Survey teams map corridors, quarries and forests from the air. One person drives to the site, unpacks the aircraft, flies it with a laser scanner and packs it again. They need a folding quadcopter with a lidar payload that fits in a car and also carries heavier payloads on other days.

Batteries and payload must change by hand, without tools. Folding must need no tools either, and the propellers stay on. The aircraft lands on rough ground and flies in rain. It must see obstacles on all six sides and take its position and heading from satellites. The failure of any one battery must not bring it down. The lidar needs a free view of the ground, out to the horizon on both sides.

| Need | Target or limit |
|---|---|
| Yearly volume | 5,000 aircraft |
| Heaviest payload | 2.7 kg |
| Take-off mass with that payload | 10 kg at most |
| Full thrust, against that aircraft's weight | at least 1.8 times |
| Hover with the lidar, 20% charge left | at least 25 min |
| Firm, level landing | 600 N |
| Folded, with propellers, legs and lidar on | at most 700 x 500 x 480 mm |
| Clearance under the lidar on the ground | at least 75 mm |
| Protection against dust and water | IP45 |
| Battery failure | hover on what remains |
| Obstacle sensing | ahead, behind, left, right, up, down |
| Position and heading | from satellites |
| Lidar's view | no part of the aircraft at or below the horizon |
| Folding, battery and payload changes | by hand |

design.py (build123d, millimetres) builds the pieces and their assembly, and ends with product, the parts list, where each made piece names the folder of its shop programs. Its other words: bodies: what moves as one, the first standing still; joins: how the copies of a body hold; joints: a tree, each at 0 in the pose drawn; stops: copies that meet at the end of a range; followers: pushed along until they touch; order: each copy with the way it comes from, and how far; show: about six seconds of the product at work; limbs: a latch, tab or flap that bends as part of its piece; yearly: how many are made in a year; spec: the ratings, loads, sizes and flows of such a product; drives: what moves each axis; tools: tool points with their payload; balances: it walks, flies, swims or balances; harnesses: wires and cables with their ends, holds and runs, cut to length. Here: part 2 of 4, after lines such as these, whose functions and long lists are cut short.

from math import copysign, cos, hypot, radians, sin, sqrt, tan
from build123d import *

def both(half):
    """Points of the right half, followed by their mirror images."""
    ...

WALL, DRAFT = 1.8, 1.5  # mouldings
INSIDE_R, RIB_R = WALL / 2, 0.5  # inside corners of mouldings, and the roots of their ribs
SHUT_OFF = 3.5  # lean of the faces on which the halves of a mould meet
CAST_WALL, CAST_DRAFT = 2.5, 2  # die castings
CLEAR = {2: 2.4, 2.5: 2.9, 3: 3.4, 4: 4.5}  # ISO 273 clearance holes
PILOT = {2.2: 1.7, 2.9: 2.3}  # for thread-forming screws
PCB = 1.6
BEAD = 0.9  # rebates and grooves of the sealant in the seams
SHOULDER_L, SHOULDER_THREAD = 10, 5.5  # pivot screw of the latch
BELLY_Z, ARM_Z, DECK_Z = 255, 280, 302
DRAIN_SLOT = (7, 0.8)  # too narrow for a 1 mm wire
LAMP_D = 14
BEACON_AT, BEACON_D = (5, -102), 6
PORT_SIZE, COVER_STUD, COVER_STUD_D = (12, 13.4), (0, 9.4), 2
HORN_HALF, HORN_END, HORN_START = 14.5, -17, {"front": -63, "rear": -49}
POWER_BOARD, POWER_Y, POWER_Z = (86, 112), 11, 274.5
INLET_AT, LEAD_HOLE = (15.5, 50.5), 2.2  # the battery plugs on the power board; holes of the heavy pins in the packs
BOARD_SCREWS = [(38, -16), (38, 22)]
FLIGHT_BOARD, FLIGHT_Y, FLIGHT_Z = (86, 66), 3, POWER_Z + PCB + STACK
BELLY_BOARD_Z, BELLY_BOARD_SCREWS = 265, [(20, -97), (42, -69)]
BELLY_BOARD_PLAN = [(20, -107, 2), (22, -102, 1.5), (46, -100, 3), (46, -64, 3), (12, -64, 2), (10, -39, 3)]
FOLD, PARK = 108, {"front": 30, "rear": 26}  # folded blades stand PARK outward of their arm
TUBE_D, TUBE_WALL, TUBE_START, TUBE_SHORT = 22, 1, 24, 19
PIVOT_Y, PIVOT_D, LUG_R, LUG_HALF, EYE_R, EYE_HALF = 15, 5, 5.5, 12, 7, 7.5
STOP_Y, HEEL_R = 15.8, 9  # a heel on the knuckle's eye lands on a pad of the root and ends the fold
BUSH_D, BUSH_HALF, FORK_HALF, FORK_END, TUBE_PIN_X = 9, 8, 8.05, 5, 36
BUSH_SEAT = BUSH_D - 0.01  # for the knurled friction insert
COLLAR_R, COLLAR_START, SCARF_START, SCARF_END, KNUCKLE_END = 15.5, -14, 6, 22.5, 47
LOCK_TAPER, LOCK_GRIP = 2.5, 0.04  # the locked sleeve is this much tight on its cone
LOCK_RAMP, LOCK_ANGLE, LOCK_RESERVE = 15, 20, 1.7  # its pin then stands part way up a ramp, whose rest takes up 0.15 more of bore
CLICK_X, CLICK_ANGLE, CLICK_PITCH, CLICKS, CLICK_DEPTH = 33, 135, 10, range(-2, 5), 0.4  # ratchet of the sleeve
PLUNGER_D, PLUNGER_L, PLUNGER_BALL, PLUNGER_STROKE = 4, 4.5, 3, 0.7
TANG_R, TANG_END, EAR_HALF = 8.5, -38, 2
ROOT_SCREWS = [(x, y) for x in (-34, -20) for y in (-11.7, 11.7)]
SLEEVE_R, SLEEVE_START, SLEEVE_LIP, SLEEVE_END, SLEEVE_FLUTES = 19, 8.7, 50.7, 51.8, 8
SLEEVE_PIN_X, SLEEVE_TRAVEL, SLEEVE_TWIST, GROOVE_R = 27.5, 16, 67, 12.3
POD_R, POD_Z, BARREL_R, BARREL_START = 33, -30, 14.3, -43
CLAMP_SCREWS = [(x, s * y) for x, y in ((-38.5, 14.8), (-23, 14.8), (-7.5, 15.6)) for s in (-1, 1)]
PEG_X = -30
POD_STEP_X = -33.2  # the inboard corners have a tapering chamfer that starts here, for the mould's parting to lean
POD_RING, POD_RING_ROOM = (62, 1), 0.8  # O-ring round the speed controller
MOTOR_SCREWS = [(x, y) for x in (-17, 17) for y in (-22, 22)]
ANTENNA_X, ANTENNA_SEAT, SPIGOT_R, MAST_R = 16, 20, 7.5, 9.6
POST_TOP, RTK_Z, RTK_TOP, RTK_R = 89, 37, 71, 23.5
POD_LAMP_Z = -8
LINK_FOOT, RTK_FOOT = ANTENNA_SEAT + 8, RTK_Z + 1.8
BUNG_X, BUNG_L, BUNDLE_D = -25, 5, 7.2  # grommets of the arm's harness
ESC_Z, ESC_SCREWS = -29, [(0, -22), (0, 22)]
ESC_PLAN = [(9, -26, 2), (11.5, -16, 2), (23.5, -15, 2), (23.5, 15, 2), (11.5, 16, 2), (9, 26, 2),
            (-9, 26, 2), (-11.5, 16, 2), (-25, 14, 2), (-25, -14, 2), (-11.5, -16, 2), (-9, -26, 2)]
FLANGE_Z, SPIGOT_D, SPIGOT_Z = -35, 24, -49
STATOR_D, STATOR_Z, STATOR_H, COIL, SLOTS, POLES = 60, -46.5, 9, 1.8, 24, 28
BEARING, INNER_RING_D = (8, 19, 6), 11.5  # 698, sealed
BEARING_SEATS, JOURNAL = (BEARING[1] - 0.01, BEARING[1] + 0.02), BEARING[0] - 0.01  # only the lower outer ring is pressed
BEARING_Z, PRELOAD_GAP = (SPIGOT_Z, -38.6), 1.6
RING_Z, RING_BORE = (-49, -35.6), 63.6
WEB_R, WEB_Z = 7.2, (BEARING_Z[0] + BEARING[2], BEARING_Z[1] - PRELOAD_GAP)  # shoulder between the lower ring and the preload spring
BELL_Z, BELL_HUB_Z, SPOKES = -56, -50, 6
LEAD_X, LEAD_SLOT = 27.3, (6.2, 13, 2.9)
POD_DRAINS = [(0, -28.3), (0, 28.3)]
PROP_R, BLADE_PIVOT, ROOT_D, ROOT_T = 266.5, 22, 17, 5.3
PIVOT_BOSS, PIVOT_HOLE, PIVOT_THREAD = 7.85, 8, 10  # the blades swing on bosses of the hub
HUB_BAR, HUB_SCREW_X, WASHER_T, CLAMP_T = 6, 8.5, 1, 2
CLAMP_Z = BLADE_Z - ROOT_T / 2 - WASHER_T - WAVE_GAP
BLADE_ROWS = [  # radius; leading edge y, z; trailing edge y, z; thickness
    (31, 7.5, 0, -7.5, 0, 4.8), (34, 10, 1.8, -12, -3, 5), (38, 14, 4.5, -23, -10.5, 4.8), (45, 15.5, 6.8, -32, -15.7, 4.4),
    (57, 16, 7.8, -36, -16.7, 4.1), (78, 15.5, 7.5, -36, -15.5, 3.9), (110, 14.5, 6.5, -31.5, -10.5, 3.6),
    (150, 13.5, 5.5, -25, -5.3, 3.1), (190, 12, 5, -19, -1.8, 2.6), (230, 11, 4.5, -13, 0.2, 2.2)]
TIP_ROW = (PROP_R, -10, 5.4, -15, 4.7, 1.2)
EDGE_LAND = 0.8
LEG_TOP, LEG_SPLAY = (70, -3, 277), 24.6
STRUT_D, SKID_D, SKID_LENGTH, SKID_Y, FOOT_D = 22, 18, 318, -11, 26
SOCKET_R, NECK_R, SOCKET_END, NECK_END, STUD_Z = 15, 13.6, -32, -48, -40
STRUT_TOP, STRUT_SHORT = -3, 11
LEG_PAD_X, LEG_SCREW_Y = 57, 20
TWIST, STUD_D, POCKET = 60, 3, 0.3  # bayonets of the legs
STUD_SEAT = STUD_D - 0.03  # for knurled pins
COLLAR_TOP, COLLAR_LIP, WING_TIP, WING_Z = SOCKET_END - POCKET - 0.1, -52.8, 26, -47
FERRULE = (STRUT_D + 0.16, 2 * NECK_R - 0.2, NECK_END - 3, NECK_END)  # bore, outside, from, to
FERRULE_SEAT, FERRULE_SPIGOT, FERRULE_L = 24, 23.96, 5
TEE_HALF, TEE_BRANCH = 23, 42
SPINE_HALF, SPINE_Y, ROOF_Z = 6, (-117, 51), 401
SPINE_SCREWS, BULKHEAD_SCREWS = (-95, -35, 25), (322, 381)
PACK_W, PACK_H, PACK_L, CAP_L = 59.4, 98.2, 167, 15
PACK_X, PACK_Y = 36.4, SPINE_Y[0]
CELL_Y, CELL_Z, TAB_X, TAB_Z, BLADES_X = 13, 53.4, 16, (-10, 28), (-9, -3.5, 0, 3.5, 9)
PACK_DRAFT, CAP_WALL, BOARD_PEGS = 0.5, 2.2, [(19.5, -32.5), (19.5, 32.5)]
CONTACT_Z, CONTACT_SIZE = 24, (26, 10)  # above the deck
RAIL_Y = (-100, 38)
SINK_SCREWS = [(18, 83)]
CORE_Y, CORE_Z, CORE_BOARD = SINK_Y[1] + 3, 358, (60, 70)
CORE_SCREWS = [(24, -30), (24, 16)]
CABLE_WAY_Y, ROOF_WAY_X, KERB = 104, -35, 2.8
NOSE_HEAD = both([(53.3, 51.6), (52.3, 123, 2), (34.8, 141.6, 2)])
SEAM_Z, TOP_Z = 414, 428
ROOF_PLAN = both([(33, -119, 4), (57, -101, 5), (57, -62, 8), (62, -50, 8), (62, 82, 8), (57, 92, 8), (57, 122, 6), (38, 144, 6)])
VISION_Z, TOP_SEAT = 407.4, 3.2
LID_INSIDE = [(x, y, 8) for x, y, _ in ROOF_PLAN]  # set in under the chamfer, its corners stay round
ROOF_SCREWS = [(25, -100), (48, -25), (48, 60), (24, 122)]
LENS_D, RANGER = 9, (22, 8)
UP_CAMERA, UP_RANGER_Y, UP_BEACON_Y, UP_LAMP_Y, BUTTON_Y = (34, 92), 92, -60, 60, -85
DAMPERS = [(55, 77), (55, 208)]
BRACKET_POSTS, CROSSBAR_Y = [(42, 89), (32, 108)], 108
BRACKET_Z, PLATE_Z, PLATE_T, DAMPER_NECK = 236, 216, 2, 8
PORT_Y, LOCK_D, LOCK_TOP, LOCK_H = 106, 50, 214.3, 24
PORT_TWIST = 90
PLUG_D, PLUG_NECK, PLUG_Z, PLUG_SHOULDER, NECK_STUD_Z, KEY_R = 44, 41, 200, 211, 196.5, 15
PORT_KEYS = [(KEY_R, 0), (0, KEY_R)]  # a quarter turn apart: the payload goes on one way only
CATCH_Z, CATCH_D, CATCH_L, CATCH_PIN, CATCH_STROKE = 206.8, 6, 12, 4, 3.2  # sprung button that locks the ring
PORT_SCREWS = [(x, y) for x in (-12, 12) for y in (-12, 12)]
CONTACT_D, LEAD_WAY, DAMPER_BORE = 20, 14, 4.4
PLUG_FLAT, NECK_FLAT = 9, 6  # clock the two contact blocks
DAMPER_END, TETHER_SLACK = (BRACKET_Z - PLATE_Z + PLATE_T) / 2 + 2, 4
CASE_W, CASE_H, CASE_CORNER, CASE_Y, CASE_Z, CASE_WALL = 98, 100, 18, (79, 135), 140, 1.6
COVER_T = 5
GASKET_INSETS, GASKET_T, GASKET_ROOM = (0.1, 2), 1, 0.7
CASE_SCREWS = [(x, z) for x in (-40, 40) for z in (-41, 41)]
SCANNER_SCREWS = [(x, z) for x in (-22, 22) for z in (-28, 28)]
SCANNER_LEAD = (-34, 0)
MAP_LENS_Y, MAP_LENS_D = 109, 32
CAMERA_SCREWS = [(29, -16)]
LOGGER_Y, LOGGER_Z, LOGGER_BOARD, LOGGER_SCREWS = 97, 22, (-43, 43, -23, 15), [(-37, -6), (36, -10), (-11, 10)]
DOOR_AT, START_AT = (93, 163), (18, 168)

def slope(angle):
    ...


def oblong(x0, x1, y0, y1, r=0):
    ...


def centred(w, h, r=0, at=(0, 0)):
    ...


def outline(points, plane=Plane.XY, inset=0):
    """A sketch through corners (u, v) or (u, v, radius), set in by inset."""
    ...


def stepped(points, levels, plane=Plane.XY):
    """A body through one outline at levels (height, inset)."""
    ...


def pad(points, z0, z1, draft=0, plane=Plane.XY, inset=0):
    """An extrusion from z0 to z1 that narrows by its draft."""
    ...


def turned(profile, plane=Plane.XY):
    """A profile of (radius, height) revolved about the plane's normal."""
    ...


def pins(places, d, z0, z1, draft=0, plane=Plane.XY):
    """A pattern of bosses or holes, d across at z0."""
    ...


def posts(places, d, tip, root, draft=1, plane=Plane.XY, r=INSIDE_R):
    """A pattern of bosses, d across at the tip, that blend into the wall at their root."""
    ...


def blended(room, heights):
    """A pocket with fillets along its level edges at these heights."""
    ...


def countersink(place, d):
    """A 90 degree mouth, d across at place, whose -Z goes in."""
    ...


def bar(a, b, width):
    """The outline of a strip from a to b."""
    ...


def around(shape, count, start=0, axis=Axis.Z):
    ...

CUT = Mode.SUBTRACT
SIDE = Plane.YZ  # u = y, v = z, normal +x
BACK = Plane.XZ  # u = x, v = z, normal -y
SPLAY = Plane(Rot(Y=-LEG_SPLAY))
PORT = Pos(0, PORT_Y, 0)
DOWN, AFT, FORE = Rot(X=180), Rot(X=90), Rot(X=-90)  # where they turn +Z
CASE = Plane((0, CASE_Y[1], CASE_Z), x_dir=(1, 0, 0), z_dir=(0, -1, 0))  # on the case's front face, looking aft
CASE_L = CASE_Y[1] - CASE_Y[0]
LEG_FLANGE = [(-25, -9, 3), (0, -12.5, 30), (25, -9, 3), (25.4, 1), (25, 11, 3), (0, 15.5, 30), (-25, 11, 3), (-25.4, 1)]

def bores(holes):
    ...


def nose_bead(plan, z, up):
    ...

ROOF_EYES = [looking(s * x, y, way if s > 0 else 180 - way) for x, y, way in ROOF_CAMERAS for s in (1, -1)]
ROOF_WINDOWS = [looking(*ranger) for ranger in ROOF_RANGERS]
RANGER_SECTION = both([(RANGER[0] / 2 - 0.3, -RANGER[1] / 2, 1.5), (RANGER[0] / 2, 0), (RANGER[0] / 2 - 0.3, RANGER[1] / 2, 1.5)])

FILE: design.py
def roof_hoods(up):
    """Round hoods of the cameras at the roof's corners, the half above or below the seam."""
    half = pad(centred(400, 400), SEAM_Z, SEAM_Z + up * 20)
    return [turned([(0, 0.6), (6.2, 0.2, 0.8), (7.5, -13), (0, -13)], Plane(place)) & half for place in ROOF_EYES[:2] + ROOF_EYES[6:]]


def roof_windows(play=0.1):
    return [*[pins([(0, 0)], LENS_D + 2 * play, 2, -14, plane=Plane(place))[0] for place in ROOF_EYES],
            *[pad(RANGER_SECTION, 2, -5, plane=Plane(place), inset=-play) for place in ROOF_WINDOWS]]


def tray_body(wall=0):
    return stepped(ROOF_PLAN, [(ROOF_Z + wall, wall + 2), (ROOF_Z + wall + 1.7, wall + 0.3), (SEAM_Z, wall)])


def lid_body(wall=0, plan=ROOF_PLAN):
    return stepped(plan, [(SEAM_Z, wall), (TOP_Z - 5 - wall / 2, wall + 0.3), (TOP_Z - wall, wall / 2 + 5)])


def roof_rebate():
    return pad(ROOF_PLAN, SEAM_Z, SEAM_Z - BEAD, 2, inset=BEAD)


def make_roof_sealant():
    """A bead in the rebate of the tray's rim that goes on round the sensors."""
    with BuildPart() as part:
        add([roof_rebate(), *[window & pad(ROOF_PLAN, SEAM_Z - 6, SEAM_Z + 6, inset=BEAD + 0.1) for window in roof_windows()]])
        add([pad(ROOF_PLAN, ROOF_Z, TOP_Z, inset=WALL), *roof_windows(0)], mode=CUT)
    return part.part


def make_button_boot():
    """Seals a button's hole; z = 0 lies on the inside of the wall."""
    r = BEACON_D / 2 + 0.1
    with BuildPart() as part:
        revolve(outline([(r - 1, -1), (r + 2, -1), (r + 2, 0), (r, 0), (r - 0.1, WALL + 1, 0.5), (0, WALL + 1), (0, WALL), (r - 1.1, WALL)], Plane.XZ), Axis.Z)
    return part.part


def make_roof_tray():
    floor = ROOF_Z + WALL
    with BuildPart() as part:
        add([tray_body(), *roof_hoods(-1)])
        add([tray_body(WALL), *roof_windows()], mode=CUT)
        add([roof_rebate(), nose_bead(NOSE_HEAD, ROOF_Z, 1)], mode=CUT)
        add([pad(oblong(x - 1.2, x + 1.2, *RAIL_Y), ROOF_Z, DECK_Z + PACK_H + 0.15, 45) for x in (-PACK_X, PACK_X)])  # upper battery rails
        add([pad(centred(108, 1.4, at=(0, y)), floor - 0.5, floor + 3, 1) for y in (-70, -10, 45)])
        add(pins(both(ROOF_SCREWS), 4.8, VISION_Z, floor - 0.5, -1))
        add(pins(both(ROOF_SCREWS), PILOT[2.2], VISION_Z, floor - 0.6), mode=CUT)
        add(pins([*both(SINK_SCREWS), *[(0, y) for y in SPINE_SCREWS]], CLEAR[3], ROOF_Z, floor), mode=CUT)
        add(pad(centred(26, 14, 3, (ROOF_WAY_X, CABLE_WAY_Y)), ROOF_Z, floor), mode=CUT)  # cable way
    return part.part


def make_top_cover():
    ceiling, board = TOP_Z - WALL, VISION_Z + PCB
    with BuildPart() as part:
        add([lid_body(), *roof_hoods(1)])
        add([blended(lid_body(WALL, LID_INSIDE), [TOP_Z - 5 - WALL / 2, ceiling]), *roof_windows()], mode=CUT)
        add(posts(both(ROOF_SCREWS), 7.4, board, ceiling))
        add(pins(both(ROOF_SCREWS), 4.8, board + TOP_SEAT, TOP_Z + 1, -1), mode=CUT)
        add(pins(both(ROOF_SCREWS), 2.5, board, TOP_Z), mode=CUT)
        add([*pins(both([UP_CAMERA]), LENS_D + 0.2, ceiling, TOP_Z), *pins([(0, UP_LAMP_Y)], LAMP_D + 0.2, ceiling, TOP_Z),
             *pins([(0, UP_BEACON_Y), (0, BUTTON_Y)], BEACON_D + 0.2, ceiling, TOP_Z),
             pad(RANGER_SECTION, ceiling, TOP_Z, plane=Plane((0, UP_RANGER_Y, 0)), inset=-0.1)], mode=CUT)
    return part.part


# ---- Arm
def lock_r(x):
    return COLLAR_R - (x - SCARF_START) * slope(LOCK_TAPER)


def scarf(play):
    """The part of the joint that belongs to the knuckle, seen along the pin."""
    return pad([(SCARF_START - play, 0.6), (SCARF_END - play, -0.6), (SCARF_END - play, -30), (60, -30), (60, 30), (SCARF_START - play, 30)], -20, 20)


def fork_slot():
    return pad(oblong(FORK_END, 25, -EYE_HALF + 0.4, EYE_HALF - 0.4), -EYE_R, SCARF_START + 1, -2.5, SIDE)


def root_room():
    """What the outer core forms: a D-shaped bore and the slot of the fork."""
    bore = turned([(0, -11), (11.4, -11, 1.5), (12.6, SCARF_END + 1), (0, SCARF_END + 1)], SIDE) & pad([(-12, -20), (30, -20), (30, 9.4), (6, 9.3), (-12, 8.6)], -20, 20)
    return bore + fork_slot()


def root_casting():
    with BuildPart() as part:
        add(turned([(0, TANG_END), (TANG_R, TANG_END), (TANG_R, COLLAR_START - 0.6, 1), (COLLAR_R, COLLAR_START, 0.8), (COLLAR_R, SCARF_START),
                    (lock_r(SCARF_END - 1.3), SCARF_END - 1.3), (lock_r(SCARF_END) - 0.7, SCARF_END), (0, SCARF_END)], SIDE))
        add(scarf(0.3), mode=CUT)
        add([lug for s in (-1, 1) for lug in pins([(0, PIVOT_Y)], 2 * LUG_R, 0, s * LUG_HALF, CAST_DRAFT)])
        add([pad(oblong(TANG_END + 0.5, COLLAR_START + 1, -HORN_HALF, HORN_HALF, 1), 0, s * EAR_HALF, 4) for s in (-1, 1)])
        add([pad(oblong(-HEEL_R - 1.5, -EYE_R + 0.5, 12, STOP_Y), 0, s * EYE_HALF, 1.5) for s in (-1, 1)])
        add([root_room(), *pins([(0, 0)], 13.6, TANG_END, -10, 1.5, SIDE)], mode=CUT)
    return part.part


LUG_FACES = [Pos(0, PIVOT_Y, LUG_HALF), Pos(0, PIVOT_Y, -LUG_HALF) * DOWN]


def make_arm_root():
    with BuildPart() as part:
        add(root_casting())
        add(pad(oblong(-EYE_R - 0.3, SCARF_START + 1, FORK_END, 25), -FORK_HALF, FORK_HALF), mode=CUT)  # milled fork
        add([*pins([(0, PIVOT_Y)], PIVOT_D - 0.02, -20, 20), *pins(ROOT_SCREWS, CLEAR[2.5], -3, 3)], mode=CUT)
        add([countersink(place, PIVOT_D + 0.8) for place in LUG_FACES], mode=CUT)
    return part.part


SLEEVE = Rot(X=LOCK_ANGLE)
SLEEVE_PIN = Pos(SLEEVE_PIN_X, 0, 0)
CLICK = Rot(X=CLICK_ANGLE) * Pos(CLICK_X, 0, lock_r(CLICK_X))  # in the sleeve, on the cone
TUBE_PIN = Pos(TUBE_PIN_X, 0, 0) * FORE


def ramp_x(y):
    """The wall of the track that draws the sleeve's pin in."""
    return SLEEVE_PIN_X + STUD_D / 2 / cos(radians(LOCK_RAMP)) + (y + lock_r(SLEEVE_PIN_X) * sin(radians(LOCK_ANGLE))) * slope(LOCK_RAMP)


def knuckle_casting():
    entry, end, back, front = (7.9, 11.8), -12, SLEEVE_PIN_X - STUD_D / 2 - LOCK_RESERVE - 0.4, SLEEVE_PIN_X + SLEEVE_TRAVEL + STUD_D / 2 + 0.1
    track = [(back, end), (ramp_x(end), end), (ramp_x(entry[0]), entry[0]), (front, entry[0]), (front, entry[1]), (back, entry[1])]
    groove_r = PLUNGER_BALL / 2 + 0.1
    groove = pins([(0, 0)], 2 * groove_r, -3, 3, plane=Plane(CLICK * Pos(0, 0, groove_r - CLICK_DEPTH) * Rot(Y=90 + LOCK_TAPER)))[0]
    folded = [(0.8 - EYE_R, STOP_Y - PIVOT_Y), (-HEEL_R, STOP_Y - PIVOT_Y), (0.4 - HEEL_R, 2.6, 0.8), (2.4 - EYE_R, 3.9)]
    flat, rim = PIVOT_Y - EYE_R, PIVOT_Y + EYE_R  # the eye shares the arm's bending with the sleeve, and runs on as a flat along the bore
    eye = [(-EYE_R, flat, EYE_R - 0.2), (TUBE_START + 1, flat - 0.4), (TUBE_START + 1, TUBE_D / 2), (EYE_R, TUBE_D / 2), (EYE_R, rim, EYE_R - 0.1), (-EYE_R, rim, EYE_R - 0.1)]
    with BuildPart() as part:
        add(turned([(9.7, SCARF_START), (COLLAR_R, SCARF_START), (lock_r(KNUCKLE_END), KNUCKLE_END, 0.5), (10.9, KNUCKLE_END), (10.1, TUBE_START + 0.5), (9, TUBE_START + 0.5)], SIDE))
        add(scarf(0), mode=Mode.INTERSECT)
        add([pad(eye, 0, s * EYE_HALF, 1.5) for s in (-1, 1)])
        add([pad(folded, 0, s * EYE_HALF, 1.5, Plane(Pos(0, PIVOT_Y) * Rot(Z=-FOLD))) for s in (-1, 1)])
        ends = [pad(oblong(back + 0.2, x - 0.2, s * 9, s * COLLAR_R), floor, 17, -1) for s, x, floor in ((-1, ramp_x(end), 5.5), (1, front, 7.5))]
        add([room - pins([(0, 0)], 2 * GROOVE_R, 0, 60, plane=SIDE)[0] for room in (stepped(track, [(7.5, 0.11), (17, -0.05)]), *ends)], mode=CUT)  # track of the sleeve's pin
        add([groove.rotate(Axis.X, LOCK_ANGLE + CLICK_PITCH * k) for k in CLICKS], mode=CUT)
        add([pins([(0, PIVOT_Y)], BUSH_D - 1.2, 0, s * EYE_HALF, -3)[0] for s in (-1, 1)], mode=CUT)
    return part.part


def make_knuckle():
    with BuildPart() as part:
        add(knuckle_casting())
        add([*pins([(0, 0)], TUBE_D + 0.22, TUBE_START, KNUCKLE_END, plane=SIDE), *pins([(0, PIVOT_Y)], BUSH_SEAT, -EYE_HALF, EYE_HALF)], mode=CUT)
        add([countersink(Pos(0, PIVOT_Y, EYE_HALF), BUSH_D + 0.6), *pins([(0, 0)], STUD_SEAT, 0, COLLAR_R, plane=Plane(TUBE_PIN))], mode=CUT)
    return part.part


def sleeve_moulding():
    shoulder, seat, tight = SLEEVE_END - 6, KNUCKLE_END + LOCK_RESERVE, LOCK_GRIP / 2  # an O-ring in the seat rubs on the tube
    with BuildPart() as part:
        add(turned([(lock_r(SLEEVE_START) + 0.6, SLEEVE_START), (SLEEVE_R + 0.2, SLEEVE_START), (SLEEVE_R - 0.4, shoulder, 3), (SLEEVE_R - 3.5, SLEEVE_END, 1), (TUBE_D / 2 + 0.25, SLEEVE_END),
                    (TUBE_D / 2 + 0.3, SLEEVE_LIP), (TUBE_D / 2 + 1.7, SLEEVE_LIP), (TUBE_D / 2 + 1.7, seat), (lock_r(seat) - tight, seat, 0.3), (lock_r(SLEEVE_START + 1) - tight, SLEEVE_START + 1)], SIDE))
        flute = Solid.make_loft([Wire.make_circle(12, SIDE.offset(x)).moved(Pos(0, 0, r)) for x, r in ((SLEEVE_START - 1, SLEEVE_R + 10.9), (SLEEVE_END, SLEEVE_R + 10))], True)
        add(around(flute, SLEEVE_FLUTES, 180 / SLEEVE_FLUTES, Axis.X), mode=CUT)
    return part.part


def make_lock_sleeve():
    with BuildPart() as part:
        add(sleeve_moulding())
        add(pins([(0, 0)], STUD_SEAT, 10, 22, plane=Plane(SLEEVE_PIN)) + pins([(0, 0)], PLUNGER_D - 0.03, -2, 8, plane=Plane(CLICK)), mode=CUT)
    return part.part


def pod_plan(start, inset=0):
    r = BARREL_R - inset
    return [(start, -r, 2 * inset), (ANTENNA_X + r, -r, r - 0.1), (ANTENNA_X + r, r, r - 0.1), (start, r, 2 * inset)]


def pod_room(wall=2):
    cone = turned([(0, POD_Z), (POD_R - wall, POD_Z), (POD_R - wall - 0.3, POD_Z + 7 - wall / 2, 3), (18.5 - wall / 3, -13 - wall), (0, -13 - wall)])
    return cone + pad(pod_plan(wall + 0.2 - POD_R, wall), 0, POD_Z, -1)


def pod_ring_groove():
    inner, outer = POD_RING[0] / 2 - 0.3, POD_RING[0] / 2 + POD_RING[1] + 0.1
    return turned([(inner, POD_Z), (outer, POD_Z), (outer - 0.05, POD_Z + POD_RING_ROOM), (inner + 0.05, POD_Z + POD_RING_ROOM)])


def pod_sealant():
    """A bead in the rebate of the pod's rim that goes on over the tube."""
    start, r = -TUBE_SHORT - 2, TUBE_D / 2
    with BuildPart() as part:
        add(pad(pod_plan(start - 5, BEAD), 0, -BEAD, 5) & pad(oblong(start, 60, -30, 30), -2, 2))
        add(pad(pod_plan(start + 1.2, 2), 0, POD_Z, -1), mode=CUT)
        add(turned([(0, start), (r + BEAD, start + 0.1), (r + BEAD, start + 1.1), (0, start + 1.2)], SIDE) & pad(centred(90, 90), -BEAD / 2, 20))
        add(pins([(0, 0)], TUBE_D, start - 1, 0, plane=SIDE), mode=CUT)
    return part.part


def pod_step(z):
    return POD_STEP_X - z * slope(SHUT_OFF)


def pod_chamfer(side):
    ends = [Plane((pod_step(z), side * (BARREL_R - z * slope(1)), z)) for z in (POD_Z, 0)]
    return Solid.make_loft([outline([(1, side), (-3, side), (-3, -3 * side)], end).outer_wire() for end in ends], ruled=True)


def pod_moulding():
    barrel = pins([(0, 0)], 2 * BARREL_R - 0.2, BARREL_START, -TUBE_SHORT, plane=SIDE)[0] & pad(centred(200, 60), -20, 0)
    with BuildPart() as part:
        add(turned([(0, POD_Z), (POD_R, POD_Z), (POD_R - 0.3, POD_Z + 7, 5), (18.5, -13, 2), (0, -13)]))
        add((pad(pod_plan(-POD_R - 2), 0, POD_Z, -1) & pad(centred(2 * POD_R + 0.2, 60), POD_Z, 1, -0.7)) - [pod_chamfer(1), pod_chamfer(-1)])
        add(pins(CLAMP_SCREWS[2:], 6.4, 0, -23, -1))
        add(pod_room(), mode=CUT)
        add([barrel, *pins(CLAMP_SCREWS[:2], 6.6, 0, -9, 1)])
        add(pins(MOTOR_SCREWS, 9.2, POD_Z, POD_Z + 6, -1) + [c & turned([(0, POD_Z), (POD_R - 1, POD_Z), (POD_R - 1, POD_Z + 6.5), (18, -13.7), (0, -13.7)]) for c in pins(MOTOR_SCREWS, 9.2, POD_Z, -13, -1)])
        add(pins([(0, 0)], TUBE_D + 0.1, BARREL_START, 1 - TUBE_SHORT, plane=SIDE), mode=CUT)
        add(pins([(PEG_X, 0)], 2.9, -TUBE_D / 2 - 1, -TUBE_D / 2 + 1.2, 1))
        add(pins(MOTOR_SCREWS, 6, POD_Z + 3, 0, -1) + pins(MOTOR_SCREWS, CLEAR[3], POD_Z, POD_Z + 4), mode=CUT)
        add([*pins(CLAMP_SCREWS[:4], PILOT[2.9], 0, -17, 0.6), *pins(CLAMP_SCREWS[4:], PILOT[2.9], 0, -12, 0.6), pod_ring_groove()], mode=CUT)
        add(pod_sealant(), mode=CUT)
    return part.part


POD_LAMP = Pos(ANTENNA_X + BARREL_R + 0.2, 0, POD_LAMP_Z) * Rot(Y=90)


def make_motor_pod():
    with BuildPart() as part:
        add(pod_moulding())
        add(bores([(POD_LAMP, 8, 5)]), mode=CUT)
    return part.part


def cap_room():
    r = BARREL_R - 2
    return turned([(0, BARREL_START), (TUBE_D / 2 + 0.05, BARREL_START), (TUBE_D / 2 + 0.05, -TUBE_SHORT), (r, 1 - TUBE_SHORT), (r, ANTENNA_X + r, r - 0.1), (0, ANTENNA_X + r)], SIDE)


def make_pod_cap():
    with BuildPart() as part:
        add(turned([(0, BARREL_START), (BARREL_R, BARREL_START + 0.4, 0.6), (BARREL_R, ANTENNA_X + BARREL_R, BARREL_R - 0.1), (0, ANTENNA_X + BARREL_R)], SIDE))
        split(bisect_by=Plane.XY)
        add(pins([(ANTENNA_X, 0)], 19.4, ANTENNA_SEAT, 2, -2))
        fillet(part.edges(Select.NEW), INSIDE_R)
        add(pins(CLAMP_SCREWS, 6.8, 0, 4.5, 1))
        add([cap_room(), pod_sealant()], mode=CUT)
        add(pins(CLAMP_SCREWS, 6, 4.5, 16, -1) + pins(CLAMP_SCREWS, 3.2, 0, 5), mode=CUT)
        add(pins([(ANTENNA_X, 0)], 2 * SPIGOT_R + 0.2, ANTENNA_SEAT, 3, 1), mode=CUT)
    return part.part


def make_antenna_post():
    """Radome of a link antenna, on the front pods."""
    foot = ANTENNA_SEAT - 6
    with BuildPart() as part:
        revolve(outline([(6.2, foot), (SPIGOT_R - 0.1, foot), (SPIGOT_R, ANTENNA_SEAT), (MAST_R, ANTENNA_SEAT), (7.9, POST_TOP, 2), (0, POST_TOP), (0, POST_TOP - 2), (5.4, POST_TOP - 2, 1)], Plane.XZ), Axis.Z)
    return part.part


def make_antenna_dish():
    foot = ANTENNA_SEAT - 6
    with BuildPart() as part:
        revolve(outline([(5.8, foot), (SPIGOT_R - 0.1, foot), (SPIGOT_R, ANTENNA_SEAT), (MAST_R, ANTENNA_SEAT), (10, RTK_Z - 1, 2), (RTK_R, RTK_Z), (RTK_R, RTK_Z + 1.5), (RTK_R - 1.7, RTK_Z + 1.5),
                         (RTK_R - 1.9, RTK_Z + 4), (RTK_R - 3.2, RTK_Z + 4), (RTK_R - 3.3, RTK_FOOT), (7.4, RTK_FOOT, 1)], Plane.XZ), Axis.Z)
    return part.part


def make_radome():
    with BuildPart() as part:
        revolve(outline([(RTK_R - 1.6, RTK_Z + 1.5), (RTK_R, RTK_Z + 1.5), (20.5, RTK_TOP, 4), (0, RTK_TOP), (0, RTK_TOP - 1.6), (19.1, RTK_TOP - 1.6, 2.4)], Plane.XZ), Axis.Z)
    return part.part


# ---- Motor and propeller
def lead_slot():
    return pad(centred(*LEAD_SLOT, (LEAD_X, 0)), POD_Z, FLANGE_Z, 3)


def base_casting():
    r, spigot = BEARING[1] / 2, SPIGOT_D / 2
    with BuildPart() as part:
        revolve(outline([(r - 0.3, POD_Z), (POD_R, POD_Z), (POD_R - 0.2, FLANGE_Z), (POD_R - 2, FLANGE_Z), (POD_R - 2.3, POD_Z - 2, 0.8), (spigot + 2.1, POD_Z - 2, 1),
                         (spigot + 1.7, STATOR_Z + STATOR_H - 0.4), (spigot + 0.7, STATOR_Z + STATOR_H - 0.4), (spigot + 0.3, SPIGOT_Z - 0.4), (r - 0.3, SPIGOT_Z - 0.4),
                         (r - 0.55, WEB_Z[0] - 0.4), (WEB_R, WEB_Z[0] - 0.4), (WEB_R + 0.2, WEB_Z[1] + 0.4), (r - 0.7, WEB_Z[1] + 0.4)], Plane.XZ), Axis.Z)
        add(pins(MOTOR_SCREWS + ESC_SCREWS, 7, POD_Z - 1, FLANGE_Z, 4) + pins(ESC_SCREWS, 5, POD_Z, ESC_Z, 5))
        add(lead_slot(), mode=CUT)
    return part.part


def base_holes():
    return [*[(Pos(x, y, POD_Z), 3, 6) for x, y in MOTOR_SCREWS], *[(Pos(x, y, ESC_Z), 2, 7) for x, y in ESC_SCREWS]]


def make_motor_base():
    seat, (lower, upper) = STATOR_Z + STATOR_H, (d / 2 for d in BEARING_SEATS)
    with BuildPart() as part:
        add(base_casting())
        add(turned([(0, WEB_Z[0]), (lower, WEB_Z[0]), (lower, SPIGOT_Z + 0.4), (lower + 0.4, SPIGOT_Z), (SPIGOT_D / 2 - 0.4, SPIGOT_Z), (SPIGOT_D / 2, SPIGOT_Z + 0.4),
                    (SPIGOT_D / 2, seat), (15, seat), (15, SPIGOT_Z - 1), (0, SPIGOT_Z - 1)]), mode=CUT)  # seats of the lower 698 bearing and the stator
        add(turned([(0, WEB_Z[1]), (upper, WEB_Z[1]), (upper, POD_Z - 0.4), (upper + 0.4, POD_Z), (0, POD_Z)]), mode=CUT)  # seat of the upper 698
        add(bores(base_holes()), mode=CUT)
        add([pad(centred(*DRAIN_SLOT, 0.35, at), POD_Z, FLANGE_Z) for at in POD_DRAINS], mode=CUT)  # milled drains
    return part.part


def bell_vents():
    return around(pad([(19, -7.5, 2), (26.2, -11.5, 1.5), (29.2, 0, 25), (26.2, 11.5, 1.5), (19, 7.5, 2)], BELL_Z - 1, RING_Z[0], -3), SPOKES, 30)


def bell_casting():
    with BuildPart() as part:
        revolve(outline([(0, BELL_Z), (20, BELL_Z), (POD_R - 0.1, RING_Z[0] - 2), (POD_R, RING_Z[0] + 0.3), (RING_BORE / 2 + 0.4, RING_Z[0] + 0.3), (RING_BORE / 2 + 0.3, RING_Z[0] + 2), (30, RING_Z[0] + 2),
                         (29.7, RING_Z[0] - 1.4, 1), (19.5, BELL_Z + 2, 2), (7.2, BELL_Z + 2, 1), (6.8, BELL_HUB_Z + 0.3), (0, BELL_HUB_Z + 0.3)], Plane.XZ), Axis.Z)
        add(pins(both([(HUB_SCREW_X, 0)]), 6.6, BELL_Z + 1, BELL_HUB_Z - 0.5, 4))
        add(bell_vents() + pins([(0, 0)], 7, BELL_HUB_Z + 0.3, BELL_Z, 3), mode=CUT)
    return part.part


def make_motor_bell():
    with BuildPart() as part:
        add(bell_casting())
        add([turned(oblong(RING_BORE / 2 - 0.02, POD_R + 1, RING_Z[0], RING_Z[0] + 3)), *pins([(0, 0)], 16, BELL_HUB_Z, RING_Z[0])], mode=CUT)
        add([*pins([(0, 0)], BEARING[0] - 0.03, BELL_Z, RING_Z[0]), *pins(both([(HUB_SCREW_X, 0)]), 3, BELL_Z, RING_Z[0])], mode=CUT)
    return part.part


RETAINER_Z = BEARING_Z[1] + BEARING[2]
SHAFT_TOP, SHAFT_END, SHAFT_COLLAR = RETAINER_Z - 0.2, BELL_Z - 3, 11  # it ends short, so that the screw clamps the inner rings on their spacer


def make_motor_shaft():
    r = BEARING[0] / 2
    with BuildPart() as part:
        revolve(outline([(0, SHAFT_END), (r - 0.4, SHAFT_END), (r, SHAFT_END + 0.4), (r, BELL_HUB_Z), (SHAFT_COLLAR / 2, BELL_HUB_Z), (SHAFT_COLLAR / 2, SPIGOT_Z), (JOURNAL / 2, SPIGOT_Z),
                         (JOURNAL / 2, SHAFT_TOP - 0.4), (JOURNAL / 2 - 0.4, SHAFT_TOP), (1.5, SHAFT_TOP), (1.5, SHAFT_TOP - 7), (1.25, SHAFT_TOP - 7), (1.25, SHAFT_TOP - 9), (0, SHAFT_TOP - 9.75)], Plane.XZ), Axis.Z)
    return part.part


HUB_PLAN = centred(2 * BLADE_PIVOT + 16, 16, 7.9)


def hub_casting(boss=PIVOT_BOSS + 1.2, draft=2.5):
    with BuildPart() as part:
        add(pad(HUB_PLAN, BELL_Z, BELL_Z - HUB_BAR, 2.5))
        add([pad(centred(24.6, 13, 5), BELL_Z - HUB_BAR, CLAMP_Z, 2.5), *pins(both([(BLADE_PIVOT, 0)]), boss, BELL_Z - HUB_BAR, CLAMP_Z, draft)])
        add(pins([(0, 0)], 7.6, BELL_Z, CLAMP_Z, 2.5), mode=CUT)
    return part.part


def make_prop_hub():
    with BuildPart() as part:
        add(hub_casting(PIVOT_BOSS, 0))  # with its bosses milled
        add([*pins([(0, 0)], BEARING[0] + 0.03, BELL_Z, CLAMP_Z), *pins(both([(HUB_SCREW_X, 0)]), CLEAR[3], BELL_Z, CLAMP_Z)], mode=CUT)
        add(pins(both([(BLADE_PIVOT, 0)]), 3.3, BELL_Z, CLAMP_Z) + pins(both([(BLADE_PIVOT, 0)]), 4, CLAMP_Z, CLAMP_Z + PIVOT_THREAD), mode=CUT)
    return part.part


def make_hub_plate():
    with BuildPart() as part:
        extrude(outline(HUB_PLAN), CLAMP_T)
        with Locations(*both([(HUB_SCREW_X, 0)])):
            Hole(CLEAR[3] / 2)
        with Locations(*both([(BLADE_PIVOT, 0)])):
            Hole(CLEAR[4] / 2)
    return part.part


def faired(rows, count):
    """Rows at even steps on smooth curves through the given ones."""
    steps = [hypot(b[0] - a[0], (b[3] - a[3]) / 2, (b[4] - a[4]) / 2) for a, b in zip(rows, rows[1:])]
    rates = [[(v - u) / h for u, v in zip(a, b)] for a, b, h in zip(rows, rows[1:], steps)]
    slopes = [rates[0], *([2 * p * q / (p + q) if p * q > 0 else 0 for p, q in zip(a, b)] for a, b in zip(rates, rates[1:])), rates[-1]]
    out = []
    for i in range(count):
        s, k = i * sum(steps) / count, 0
        while s > steps[k]:
            s, k = s - steps[k], k + 1
        t, h = s / steps[k], steps[k]
        out.append([(1 + 2 * t) * (1 - t) ** 2 * a + t * (1 - t) ** 2 * h * p + t * t * (3 - 2 * t) * b + t * t * (t - 1) * h * q
                    for a, b, p, q in zip(rows[k], rows[k + 1], slopes[k], slopes[k + 1])])
    return [*out, rows[-1]]


def aerofoil(row, hand):
    """Upper and lower lines of a blade's section, from the leading edge aft."""
    radius, ly, lz, ty, tz, thick = row
    chord = hypot(ly - ty, lz - tz)
    camber = 0.045 * max(chord - 14, 0)
    lines = []
    for side in (1, -1):
        line = []
        for t in (0, 0.04, 0.12, 0.3, 0.5, 0.75, 1):
            half = EDGE_LAND / 2 + (thick * chord / (ly - ty) - EDGE_LAND) * 1.3 * sqrt(t) * (1 - t)
            line.append(Vector(radius - BLADE_PIVOT, hand * (ly + (ty - ly) * t), lz + (tz - lz) * t + 4 * camber * t * (1 - t) + side * half))
        lines.append(line)
    return lines


def blade_section(row, hand):
    upper, lower = aerofoil(row, hand)
    steps = [0, 0.07, 0.16, 0.33, 0.52, 0.76, 1]
    return Face(Wire([Edge.make_spline(upper, parameters=steps), Edge.make_line(upper[-1], lower[-1]),
                      Edge.make_spline(lower[::-1], parameters=[1 - t for t in reversed(steps)]), Edge.make_line(lower[0], upper[0])]))


def make_blade_ccw():
    """Origin on the pivot; it turns anticlockwise seen from above."""
    r = ROOT_D / 2
    with BuildPart() as part:
        loft([blade_section(row, 1) for row in faired(BLADE_ROWS, 36)])
        loft([blade_section(row, 1) for row in (BLADE_ROWS[-1], TIP_ROW)], ruled=True)
        add(stepped([(-r, -r, r - 0.1), (r + 2, -r, 2), (r + 2, r, 2), (-r, r, r - 0.1)], [(-ROOT_T / 2, 0.1), (0, 0), (ROOT_T / 2, 0.1)]))
        Hole(PIVOT_HOLE / 2)
    return part.part


def make_blade_cw():
    with BuildPart() as part:
        add(make_blade_ccw())
        mirror(about=Plane.XZ, mode=Mode.REPLACE)
    return part.part


# ---- Legs
def leg_socket_room():
    bore = turned([(STRUT_D / 2 + 0.9, NECK_END), (STRUT_D / 2 + 0.45, NECK_END + 0.6), (STRUT_D / 2 + 0.05, STRUT_TOP + 1), (STRUT_D / 2 - 0.2, 10, 10), (0, 10.5), (0, NECK_END)], SPLAY)
    return bore - pad(centred(2.6, 40), STRUT_TOP - 5, 12, -0.5, SPLAY)  # the rib keys the strut


def leg_socket_pockets():
    seat = [Plane(Pos(LEG_PAD_X - LEG_TOP[0], 0, z) * SPLAY.location * SIDE.location) for z in (9.8, -9)]
    return [pad(centred(17, 3, 1), -1.5, depth, 2, plane) for plane, depth in zip(seat, (4.4, 2.6))]


def leg_socket_casting():
    back = LEG_PAD_X - LEG_TOP[0]
    with BuildPart() as part:
        add(turned([(0, NECK_END), (NECK_R, NECK_END), (NECK_R, SOCKET_END), (SOCKET_R, SOCKET_END + 0.1), (SOCKET_R, 13, 13), (0, 13.5)], SPLAY))
        add(pad(oblong(-40, back + 3.4, -40, 40), -14, 40), mode=CUT)
        add(pad(LEG_FLANGE, back, back + 12, plane=SIDE) & pad([(back, -26), (back + 3.5, -26), (back + 3.6, -15.5), (back + 7, 0), (back + 3.6, 15.5), (back + 3.5, 26), (back, 26)], -20, 20))
        add([leg_socket_room(), *leg_socket_pockets()], mode=CUT)
    return part.part


LEG_SCREW = [Pos(LEG_PAD_X - LEG_TOP[0] + 3.6, y, 1) * Rot(Y=90) for y in (-LEG_SCREW_Y, LEG_SCREW_Y)]

LEG_STUD = [Rot(Z=turn) * Pos(0, STRUT_D / 2 + 0.6, STUD_Z) * Rot(X=-90) for turn in (-TWIST / 2, 180 - TWIST / 2)]


def make_leg_socket():
    with BuildPart() as part:
        add(leg_socket_casting())
        add(bores([(place, CLEAR[4], 5) for place in LEG_SCREW]), mode=CUT)
        add([pins([(0, 0)], STUD_SEAT, -1, 5, plane=Plane(SPLAY.location * place))[0] for place in LEG_STUD], mode=CUT)
        r, top = FERRULE_SEAT / 2, NECK_END + FERRULE_L + 0.5
        add(turned([(0, NECK_END), (r + 0.3, NECK_END), (r, NECK_END + 0.3), (r, top), (0, top)], SPLAY), mode=CUT)  # reamed seat of the ferrule
    return part.part


def bayonet(inner, outer, stud_z, rim_z, twist, pocket=0):
    """Two L-shaped slots through a ring's wall, about +Y and -Y and open at its upper rim; the locked pins lie in pockets behind a ramp."""
    half, r = radians(twist / 2), STUD_D / 2
    far, near = outer * sin(half) + r * cos(half), inner * sin(half) - r * cos(half) - 0.4
    floor, ledge = stud_z - r - 0.1 - pocket, stud_z + r
    ramp = [(0, ledge - pocket), (-near - 0.3, ledge - pocket), (-near - 0.7, ledge)] if pocket else []
    slot = [(-far, floor, 0.5), (far, floor, 0.5), (far, rim_z + 1), (near, rim_z + 1), (near, ledge, 1), *ramp, (-far, ledge, 0.5)]
    return around(pad(slot, 0.7 * inner * cos(half), outer + 1, -0.5, BACK), 2)


def collar_room():
    top, bottom, bore = COLLAR_TOP, COLLAR_LIP - 2, NECK_R + 0.15
    return turned([(0, bottom), (STRUT_D / 2 + 0.25, bottom), (STRUT_D / 2 + 0.3, COLLAR_LIP), (bore, COLLAR_LIP), (bore + 0.2, top), (0, top)])


def make_leg_collar():
    top, bottom, bore, r = COLLAR_TOP, COLLAR_LIP - 2, NECK_R + 0.15, 16.6
    with BuildPart() as part:
        revolve(outline([(0, bottom), (r - 2.5, bottom), (r, bottom + 4, 2), (r, top), (0, top)], Plane.XZ), Axis.Z)
        add(around(stepped(centred(4.6, 10.4, 1.6, (0, WING_Z)), [(12, 0), (WING_TIP - 1, 0.3), (WING_TIP, 1)], BACK), 2))  # finger wings
        add(collar_room(), mode=CUT)
        add(bayonet(bore, r, STUD_Z, top, TWIST, POCKET), mode=CUT)
    return part.part


def make_leg_ferrule():
    """Bonded on the strut; its spigot centres the leg in the socket, against which the collar draws it."""
    bore, flange, r, top = FERRULE[0] / 2, FERRULE[1] / 2, FERRULE_SPIGOT / 2, NECK_END + FERRULE_L
    with BuildPart() as part:
        revolve(outline([(bore, FERRULE[2]), (flange, FERRULE[2]), (flange, NECK_END), (r, NECK_END), (r, top - 0.3), (r - 0.3, top), (bore, top)], Plane.XZ), Axis.Z)
    return part.part


def tee_rooms():
    return [*[pins([(0, 0)], SKID_D + 0.1, 0, s * TEE_HALF, -0.5, BACK)[0] for s in (1, -1)], *pins([(0, 0)], STRUT_D + 0.1, STRUT_SHORT, TEE_BRANCH, -0.5)]


def tee_moulding():
    r = SKID_D / 2
    with BuildPart() as part:
        add(turned([(0, -TEE_HALF), (r + 1.6, -TEE_HALF), (r + 3.2, 0, 100), (r + 1.6, TEE_HALF), (0, TEE_HALF)], BACK))
        add(turned([(0, 0), (r + 1.5, 0), (STRUT_D / 2 + 2.4, STRUT_SHORT, 10), (STRUT_D / 2 + 1.8, TEE_BRANCH), (0, TEE_BRANCH)]))
        add([pad([(-19, 8), (19, 8), (11, 22), (-11, 22)], 0, s * 1.5, 10, SIDE) for s in (-1, 1)])  # gussets
        add(tee_rooms(), mode=CUT)
    return part.part


TEE_PIN = Pos(-12, 0, 28) * Rot(Y=90)


def make_tee():
    with BuildPart() as part:
        add(tee_moulding())
        add(pins([(0, 0)], STUD_SEAT, -5, 30, plane=Plane(TEE_PIN)), mode=CUT)
    return part.part


def make_foot():
    """z = 0 is the skid's end, +z outward."""
    r, grip = FOOT_D / 2, SKID_D / 2 - 0.25
    with BuildPart() as part:
        revolve(outline([(0, 0), (grip, 0), (grip, -20), (SKID_D / 2 + 1, -20), (r, -8, 3), (r, 4, 3), (0, 4.5)], Plane.XZ), Axis.Z)
    return part.part


# ---- Payload mount
def bracket_casting():
    (x, rear), (_, front) = DAMPERS
    rods = [((-x, CROSSBAR_Y), (x, CROSSBAR_Y))]
    for s in (-1, 1):
        rods += [((s * x, CROSSBAR_Y), (s * x, front - 7)), ((s * (x - 5), rear + 4.7), (s * 22, CROSSBAR_Y)), ((s * 32, CROSSBAR_Y), (s * x, CROSSBAR_Y + 36))]
    with BuildPart() as part:
        add([stepped(bar(a, b, 5), [(BRACKET_Z, 0), (BRACKET_Z + 5.5, 0.25), (BRACKET_Z + 6.5, 1.2)]) for a, b in rods])
        add(pins(both([(x, CROSSBAR_Y)]), 7, BRACKET_Z, BRACKET_Z + 7, 3) + pins(both(DAMPERS), 18, BRACKET_Z, BRACKET_Z + PLATE_T, 4))
        add(pins(both(BRACKET_POSTS), 7.6, BRACKET_Z, BELLY_Z, 1.5))
        add(pins(both(DAMPERS), DAMPER_NECK, BRACKET_Z, BRACKET_Z + PLATE_T, -4), mode=CUT)
    return part.part


def make_payload_bracket():
    with BuildPart() as part:
        add(bracket_casting())
        add(pins(both(BRACKET_POSTS), CLEAR[3], BRACKET_Z, BELLY_Z), mode=CUT)
    return part.part


PLATE_PLAN = both([(22, 82, 10), (31, 86, 6), (56, 64, 8.5), (68, 77, 8.5), (25, 117, 12), (25, 160, 12), (68, 208, 8.5), (55, 221, 8.5), (12, 168, 12)])
PLATE_WINDOW = centred(18, 22, 6, (0, 146))


def make_damper_plate():
    with BuildPart() as part:
        extrude(outline(PLATE_PLAN), PLATE_T)
        extrude(outline(PLATE_WINDOW), PLATE_T, mode=CUT)
        with Locations(*both(DAMPERS)):
            Hole(DAMPER_NECK / 2)
        with Locations((0, PORT_Y)):
            Hole(LEAD_WAY / 2)
            with Locations(*PORT_SCREWS):
                Hole(CLEAR[3] / 2)
    return part.part


def make_damper():
    """z = 0 is its middle."""
    h, neck = (BRACKET_Z - PLATE_Z - PLATE_T) / 2, DAMPER_NECK / 2
    half = [(9.6, 0, 9), (5.2, h - 2), (6, h - 1.5), (6, h), (neck, h), (neck, h + PLATE_T), (5.6, h + PLATE_T), (4, DAMPER_END), (DAMPER_BORE / 2, DAMPER_END)]
    with BuildPart() as part:
        revolve(outline([*half, *[(p[0], -p[1]) for p in reversed(half[1:])]], Plane.XZ), Axis.Z)
    return part.part


def plug_casting():
    r, neck = PLUG_D / 2, PLUG_NECK / 2
    with BuildPart() as part:
        revolve(outline([(CONTACT_D / 2 + 0.1, PLUG_Z), (r - 0.4, PLUG_Z), (r, PLUG_SHOULDER), (neck + 0.15, PLUG_SHOULDER), (neck, PLATE_Z), (neck - 1.9, PLATE_Z),
                         (neck - 2.4, PLUG_Z + 2.5, 1), (CONTACT_D / 2 + 0.3, PLUG_Z + 2.5)], Plane.XZ), Axis.Z)
        add([*pins(PORT_SCREWS, 6, PLATE_Z, PLUG_Z + 2, -2.5), pad(oblong(-6, 6, PLUG_FLAT, PLUG_FLAT + 3), PLUG_Z, PLUG_Z + 2.5, 3)])
    return part.part


CATCH = Pos(0, 0, CATCH_Z) * Rot(Y=-90)
RING = Pos(0, 0, LOCK_TOP) * DOWN * Rot(Z=PORT_TWIST / 2 - 90)
RING_HOLE = RING.inverse() * CATCH * Pos(0, 0, LOCK_D / 2)


def plug_holes():
    return [(Pos(x, y, PLATE_Z), 3, 7.5) for x, y in PORT_SCREWS]


def make_port_plug():
    with BuildPart() as part:
        add(plug_casting())
        add(bores([*plug_holes(), (CATCH * Pos(0, 0, PLUG_D / 2), CATCH_D - 0.03, 6)]) + pins(PORT_KEYS, STUD_D + 0.1, PLUG_Z, PLUG_Z + 3), mode=CUT)
    return part.part


def lock_ring_room():
    lip, bore = LOCK_TOP - PLUG_SHOULDER, PLUG_D / 2 + 0.2
    return turned([(0, 0), (PLUG_NECK / 2 + 0.35, 0), (PLUG_NECK / 2 + 0.4, lip), (bore, lip), (bore + 0.2, LOCK_H), (0, LOCK_H)])


def make_lock_ring(drilled=True):
    """Captive on the port; it turns under the payload's pins. z points down from its top."""
    with BuildPart() as part:
        add(pins([(0, 0)], LOCK_D, 0, LOCK_H))
        add([lock_ring_room(), *bayonet(PLUG_D / 2, LOCK_D / 2, LOCK_TOP - NECK_STUD_Z - 0.05, LOCK_H, PORT_TWIST)], mode=CUT)  # the ledges take up the pins' play
        if drilled:
            add([*bores([(RING_HOLE, CATCH_PIN + 0.2, 4)]), countersink(RING_HOLE, 2 * CATCH_PIN)], mode=CUT)  # for the button and a fingertip
    return part.part


# ---- Payload
CASE_TOP = CASE_Z + CASE_H / 2
NECK_STUD = [Rot(Z=turn) * Pos(LOCK_D / 2 - 8, 0, NECK_STUD_Z) * Rot(Y=90) for turn in (0, 180)]


def neck_casting():
    r = PLUG_D / 2
    with BuildPart() as part:
        revolve(outline([(LEAD_WAY / 2, CASE_TOP), (r, CASE_TOP), (r - 0.3, PLUG_Z), (r - 1.8, PLUG_Z), (r - 2.05, CASE_TOP + 2.5), (9.5, CASE_TOP + 2.5, 0.5), (9.2, PLUG_Z - 2),
                         (LEAD_WAY / 2 + 0.3, PLUG_Z - 2)], Plane.XZ), Axis.Z)
        add(around(pad(oblong(KEY_R - 2, r - 1, -2.6, 2.6, 1), PLUG_Z, CASE_TOP + 2, -CAST_DRAFT), 4))
        add(pad(oblong(-4.6, 4.6, NECK_FLAT, NECK_FLAT + 1.9), CASE_TOP, PLUG_Z - 2, CAST_DRAFT))
        add(pins(PORT_KEYS, STUD_D, PLUG_Z, PLUG_Z + 2.3, 3))  # keys
    return part.part


def make_payload_neck():
    with BuildPart() as part:
        add(neck_casting())
        add(pins(PORT_SCREWS, CLEAR[3], CASE_TOP, CASE_TOP + 3) + [pins([(0, 0)], STUD_SEAT, -5, 6, plane=Plane(place))[0] for place in NECK_STUD], mode=CUT)
    return part.part


CASE_SECTION = centred(CASE_W, CASE_H, CASE_CORNER)
DOOR = Pos(CASE_W / 2, CASE_Y[0], DOOR_AT[1]) * Rot(Z=1) * Pos(0, DOOR_AT[0] - CASE_Y[0], 0) * SIDE.location
LOGGER = Plane(CASE.location * Pos(0, LOGGER_Z, CASE_Y[1] - LOGGER_Y))
LOGGER_POST, CAMERA_POST = 8, 8


def case_room():
    return stepped(CASE_SECTION, [(CASE_L, CASE_WALL), (3, CASE_WALL + 1.2), (2, CASE_WALL + 2.2)], CASE)


def case_casting():
    top = CASE_H / 2
    corners = [pad(oblong(-2.5, 9, -2.5, 2.5, 2.4), CASE_L, 1, -0.7, Plane(CASE.location * Pos(x, y) * Rot(Z=turn))) for (x, y), turn in zip(CASE_SCREWS, (225, 135, -45, 45))]
    with BuildPart() as part:
        add(stepped(CASE_SECTION, [(CASE_L, 0), (2, (CASE_L - 2) * slope(1)), (0, 3)], CASE))
        add(pad(oblong(-27, 27, top - 2.4, top + 1), CASE_L, 3, 0.75, CASE))  # pad for the neck
        add(case_room(), mode=CUT)
        add([rib & pad(CASE_SECTION, CASE_L, 1, 1, CASE, 0.8) for rib in corners + pins(both([(PORT_SCREWS[-1][0], top - 3)]), 5.4, CASE_L - 4, 1, -1, CASE)])
        add(pins([(x, y + LOGGER_Z) for x, y in LOGGER_SCREWS] + both(CAMERA_SCREWS), 6, LOGGER_POST, 1, -3, CASE))
        add(pad(centred(*PORT_SIZE, 2), 1, -3, plane=Plane(DOOR)), mode=CUT)
        add(pins([SCANNER_LEAD], 13, -1, 3, -5, CASE), mode=CUT)
    return part.part


def case_holes():
    return [*[(CASE.location * Pos(x, y, CASE_L), 2, 6) for x, y in CASE_SCREWS], *[(PORT * Pos(x, y, CASE_TOP), 3, 8) for x, y in PORT_SCREWS],
            *[(CASE.location * Pos(x, y, LOGGER_POST), 3, 9) for x, y in [(x, y + LOGGER_Z) for x, y in LOGGER_SCREWS] + both(CAMERA_SCREWS)]]


def case_bores():
    return [(PORT * Pos(0, 0, CASE_TOP), LEAD_WAY, 4), (Pos(0, MAP_LENS_Y, CASE_Z - CASE_H / 2) * Rot(X=180), MAP_LENS_D, 4),
            (DOOR * Pos(*COVER_STUD), COVER_STUD_D, 3), *[(CASE.location * Pos(x, y, 0) * Rot(X=180), CLEAR[3], 3) for x, y in SCANNER_SCREWS]]


def make_payload_case():
    with BuildPart() as part:
        add(case_casting())
        add(pad(oblong(-30, 30, CASE_Y[0] - 1, CASE_Y[1]), CASE_TOP, CASE_TOP + 2), mode=CUT)  # milled seat of the neck
        add(bores(case_holes() + case_bores()), mode=CUT)
    return part.part


def make_payload_cover():
    """z = 0 lies on the case, +z is aft."""
    with BuildPart() as part:
        add(stepped(CASE_SECTION, [(GASKET_ROOM, 0), (COVER_T - 2, 0.12), (COVER_T, 2)]))
        add(stepped(CASE_SECTION, [(COVER_T, 7.5), (COVER_T - 2, 10.5)]), mode=CUT)
        add(stepped(CASE_SECTION, [(0, CASE_WALL + 0.4), (COVER_T - 3.5, CASE_WALL + 0.6)]), mode=CUT)
        add(pins(CASE_SCREWS, 6.4, 0, 2, -5))  # these seat on the case, and so set the gasket's squeeze
        add(pins(CASE_SCREWS, CLEAR[2] + 0.2, 0, COVER_T, -3) + pins(CASE_SCREWS, 4.1, COVER_T - 2.2, COVER_T + 1, -4), mode=CUT)
        add(pins([(START_AT[0], START_AT[1] - CASE_Z)], BEACON_D + 0.3, 0, COVER_T, -4), mode=CUT)
    return part.part


def make_cover_gasket():
    with BuildPart() as part:
        extrude(outline(CASE_SECTION, inset=GASKET_INSETS[0]), GASKET_T)
        extrude(outline(CASE_SECTION, inset=GASKET_INSETS[1]), GASKET_T, mode=CUT)
    return part.part


# ---- Bare circuit boards
def board(plan, holes, d, leads=()):
    with BuildPart() as part:
        extrude(outline(plan), PCB, dir=(0, 0, 1))
        add(pins(holes, d, 0, PCB) + pins(leads, LEAD_HOLE, 0, PCB), mode=CUT)
    return part.part


VISION_PLAN = both([(31, -115, 2), (53, -98, 2), (53, -50, 2), (58, -40, 2), (58, 76, 2), (53, 86, 2), (53, 120, 2), (36, 140, 2)])
BOARDS = {  # outline, mounting holes, their size, holes of heavy leads
    "power_board": (centred(*POWER_BOARD, 3), [(x, y - POWER_Y) for x, y in both(BOARD_SCREWS)], 3.2),
    "flight_board": (centred(*FLIGHT_BOARD, 3), [(x, y - FLIGHT_Y) for x, y in both(BOARD_SCREWS)], 3.2),
    "belly_board": (both(BELLY_BOARD_PLAN), both(BELLY_BOARD_SCREWS), 2.4),
    "core_board": (centred(*CORE_BOARD, 3), both(CORE_SCREWS), 2.7),
    "vision_board": (VISION_PLAN, both(ROOF_SCREWS), 2.4),
    "speed_controller": (ESC_PLAN, ESC_SCREWS, 2.2),
    "pack_board": (centred(46, 72, 3), both(BOARD_PEGS), 2.2, both([(TAB_X, TAB_Z[0]), (BLADES_X[-1], CONTACT_Z - CELL_Z)])),
    "logger_board": (oblong(*LOGGER_BOARD, 3), LOGGER_SCREWS, 3.2),
}


def make_power_board():
    return board(*BOARDS["power_board"])


def make_flight_board():
    return board(*BOARDS["flight_board"])


def make_belly_board():
    return board(*BOARDS["belly_board"])


def make_core_board():
    return board(*BOARDS["core_board"])


def make_vision_board():
    return board(*BOARDS["vision_board"])


def make_speed_controller():
    return board(*BOARDS["speed_controller"])


def make_pack_board():
    return board(*BOARDS["pack_board"])


def make_logger_board():
    return board(*BOARDS["logger_board"])


# ---- Bought parts
def ring(bore, d, z0, z1):
    with BuildPart() as part:
        revolve(outline(oblong(bore / 2, d / 2, z0, z1), Plane.XZ), Axis.Z)
    return part.part


def round_part(profile):
    with BuildPart() as part:
        revolve(outline(profile, Plane.XZ), Axis.Z)
    return part.part


def hexagon(across):
    return [(across / sqrt(3) * cos(radians(60 * k)), across / sqrt(3) * sin(radians(60 * k))) for k in range(6)]


HEADS = {"ISO4762": {2: (3.8, 2, 1.5), 2.5: (4.5, 2.5, 2), 3: (5.5, 3, 2.5)}, "ISO7380": {2.5: (4.7, 1.4, 1.5), 3: (5.7, 1.65, 2), 4: (7.6, 2.2, 2.5)}}  # across, high, key


def screw(standard, d, length):
    across, high, key = HEADS[standard][d]
    head = [(across / 2, high, 0.1 * d)] if standard == "ISO4762" else [(across / 2, 0.3 * high), (0.37 * across, 0.75 * high), (0.23 * across, high)]
    with BuildPart() as part:
        revolve(outline([(0, -length), (0.38 * d, -length), (d / 2, 0.12 * d - length), (d / 2, 0), (across / 2, 0), *head, (0, high)], Plane.XZ), Axis.Z)
        add(pad(hexagon(key), high, 0.45 * high), mode=CUT)
    return part.part


def tapping_screw(d, length):
    r, high = 0.95 * d, 0.83 * d
    with BuildPart() as part:
        revolve(outline([(0, -length), (0.1 * d, -length), (d / 2, 0.8 * d - length), (d / 2, 0), (r, 0), (r, 0.58 * high), (0.66 * r, high), (0, high)], Plane.XZ), Axis.Z)
        add([pad(centred(*size), high, high / 2) for size in ((d, 0.22 * d), (0.22 * d, d))], mode=CUT)
    return part.part


def make_shoulder_screw():
    tip = -SHOULDER_L - SHOULDER_THREAD
    with BuildPart() as part:
        revolve(outline([(0, tip), (1.6, tip), (2, tip + 0.4), (2, -SHOULDER_L), (2.49, -SHOULDER_L), (2.49, 0), (4.5, 0), (4.5, 2.2, 0.6), (0, 2.2)], Plane.XZ), Axis.Z)
        add(pad(hexagon(2.5), 2.2, 0.4), mode=CUT)
    return part.part


def dowel(d, length):
    return round_part([(0, 0), (0.4 * d, 0), (d / 2, 0.1 * d), (d / 2, length - 0.1 * d), (0.4 * d, length), (0, length)])


def wave_spring(bore, d, height, thick):
    """As fitted, with its crests a little into what they press."""
    wave = [(d * k / 8, (height + 0.08 - thick) * rise - 0.04) for k, rise in zip(range(-5, 6), (0, 0, 0, 0.4, 1, 1, 1, 0.4, 0, 0, 0)) if abs(k) not in (0, 4)]
    with BuildPart() as part:
        add(turned(oblong(bore / 2, d / 2, -1, height + 1)))
        add(pad([*wave, *[(x, z + thick) for x, z in reversed(wave)]], -d, d, plane=BACK), mode=Mode.INTERSECT)
    return part.part


def disc_spring(bore, d, thick, height):
    """As fitted, with its rim on z = 0 and its inner edge a little into what it presses."""
    top = height + 0.04
    return round_part([(d / 2, 0), (d / 2, thick), (bore / 2, top), (bore / 2, top - thick)])


def o_ring(bore, cord):
    with BuildPart() as part:
        Torus((bore + cord) / 2, cord / 2)
    return part.part


def grommet(r, bore):
    return round_part([(bore / 2, -1.2), (r + 1, -1.2), (r + 1, 0), (r, 0), (r, WALL), (r + 1, WALL), (r + 1, WALL + 1.2), (bore / 2, WALL + 1.2)])


def make_tube_grommet():
    """A web carries the cable's sleeve; the rim, 3 thick, is squeezed by 15%."""
    rim, hub = TUBE_D / 2 - TUBE_WALL + 0.45, BUNDLE_D / 2
    return round_part([(hub, 0), (rim, 0), (rim, BUNG_L), (rim - 3, BUNG_L), (rim - 3, 2), (hub + 2, 2), (hub + 2, BUNG_L), (hub, BUNG_L)])


def make_lead_grommet():
    with BuildPart() as part:
        add(lead_slot() & pad(centred(80, 80), POD_Z - 3, POD_Z))
        add(pad(centred(*LEAD_SLOT, (LEAD_X, 0)), POD_Z, FLANGE_Z, inset=0.7), mode=CUT)
    return part.part


STACK_POSTS = [(2.54 * (k // 2 - 2.5), 1.27 * (-1) ** k) for k in range(12)]
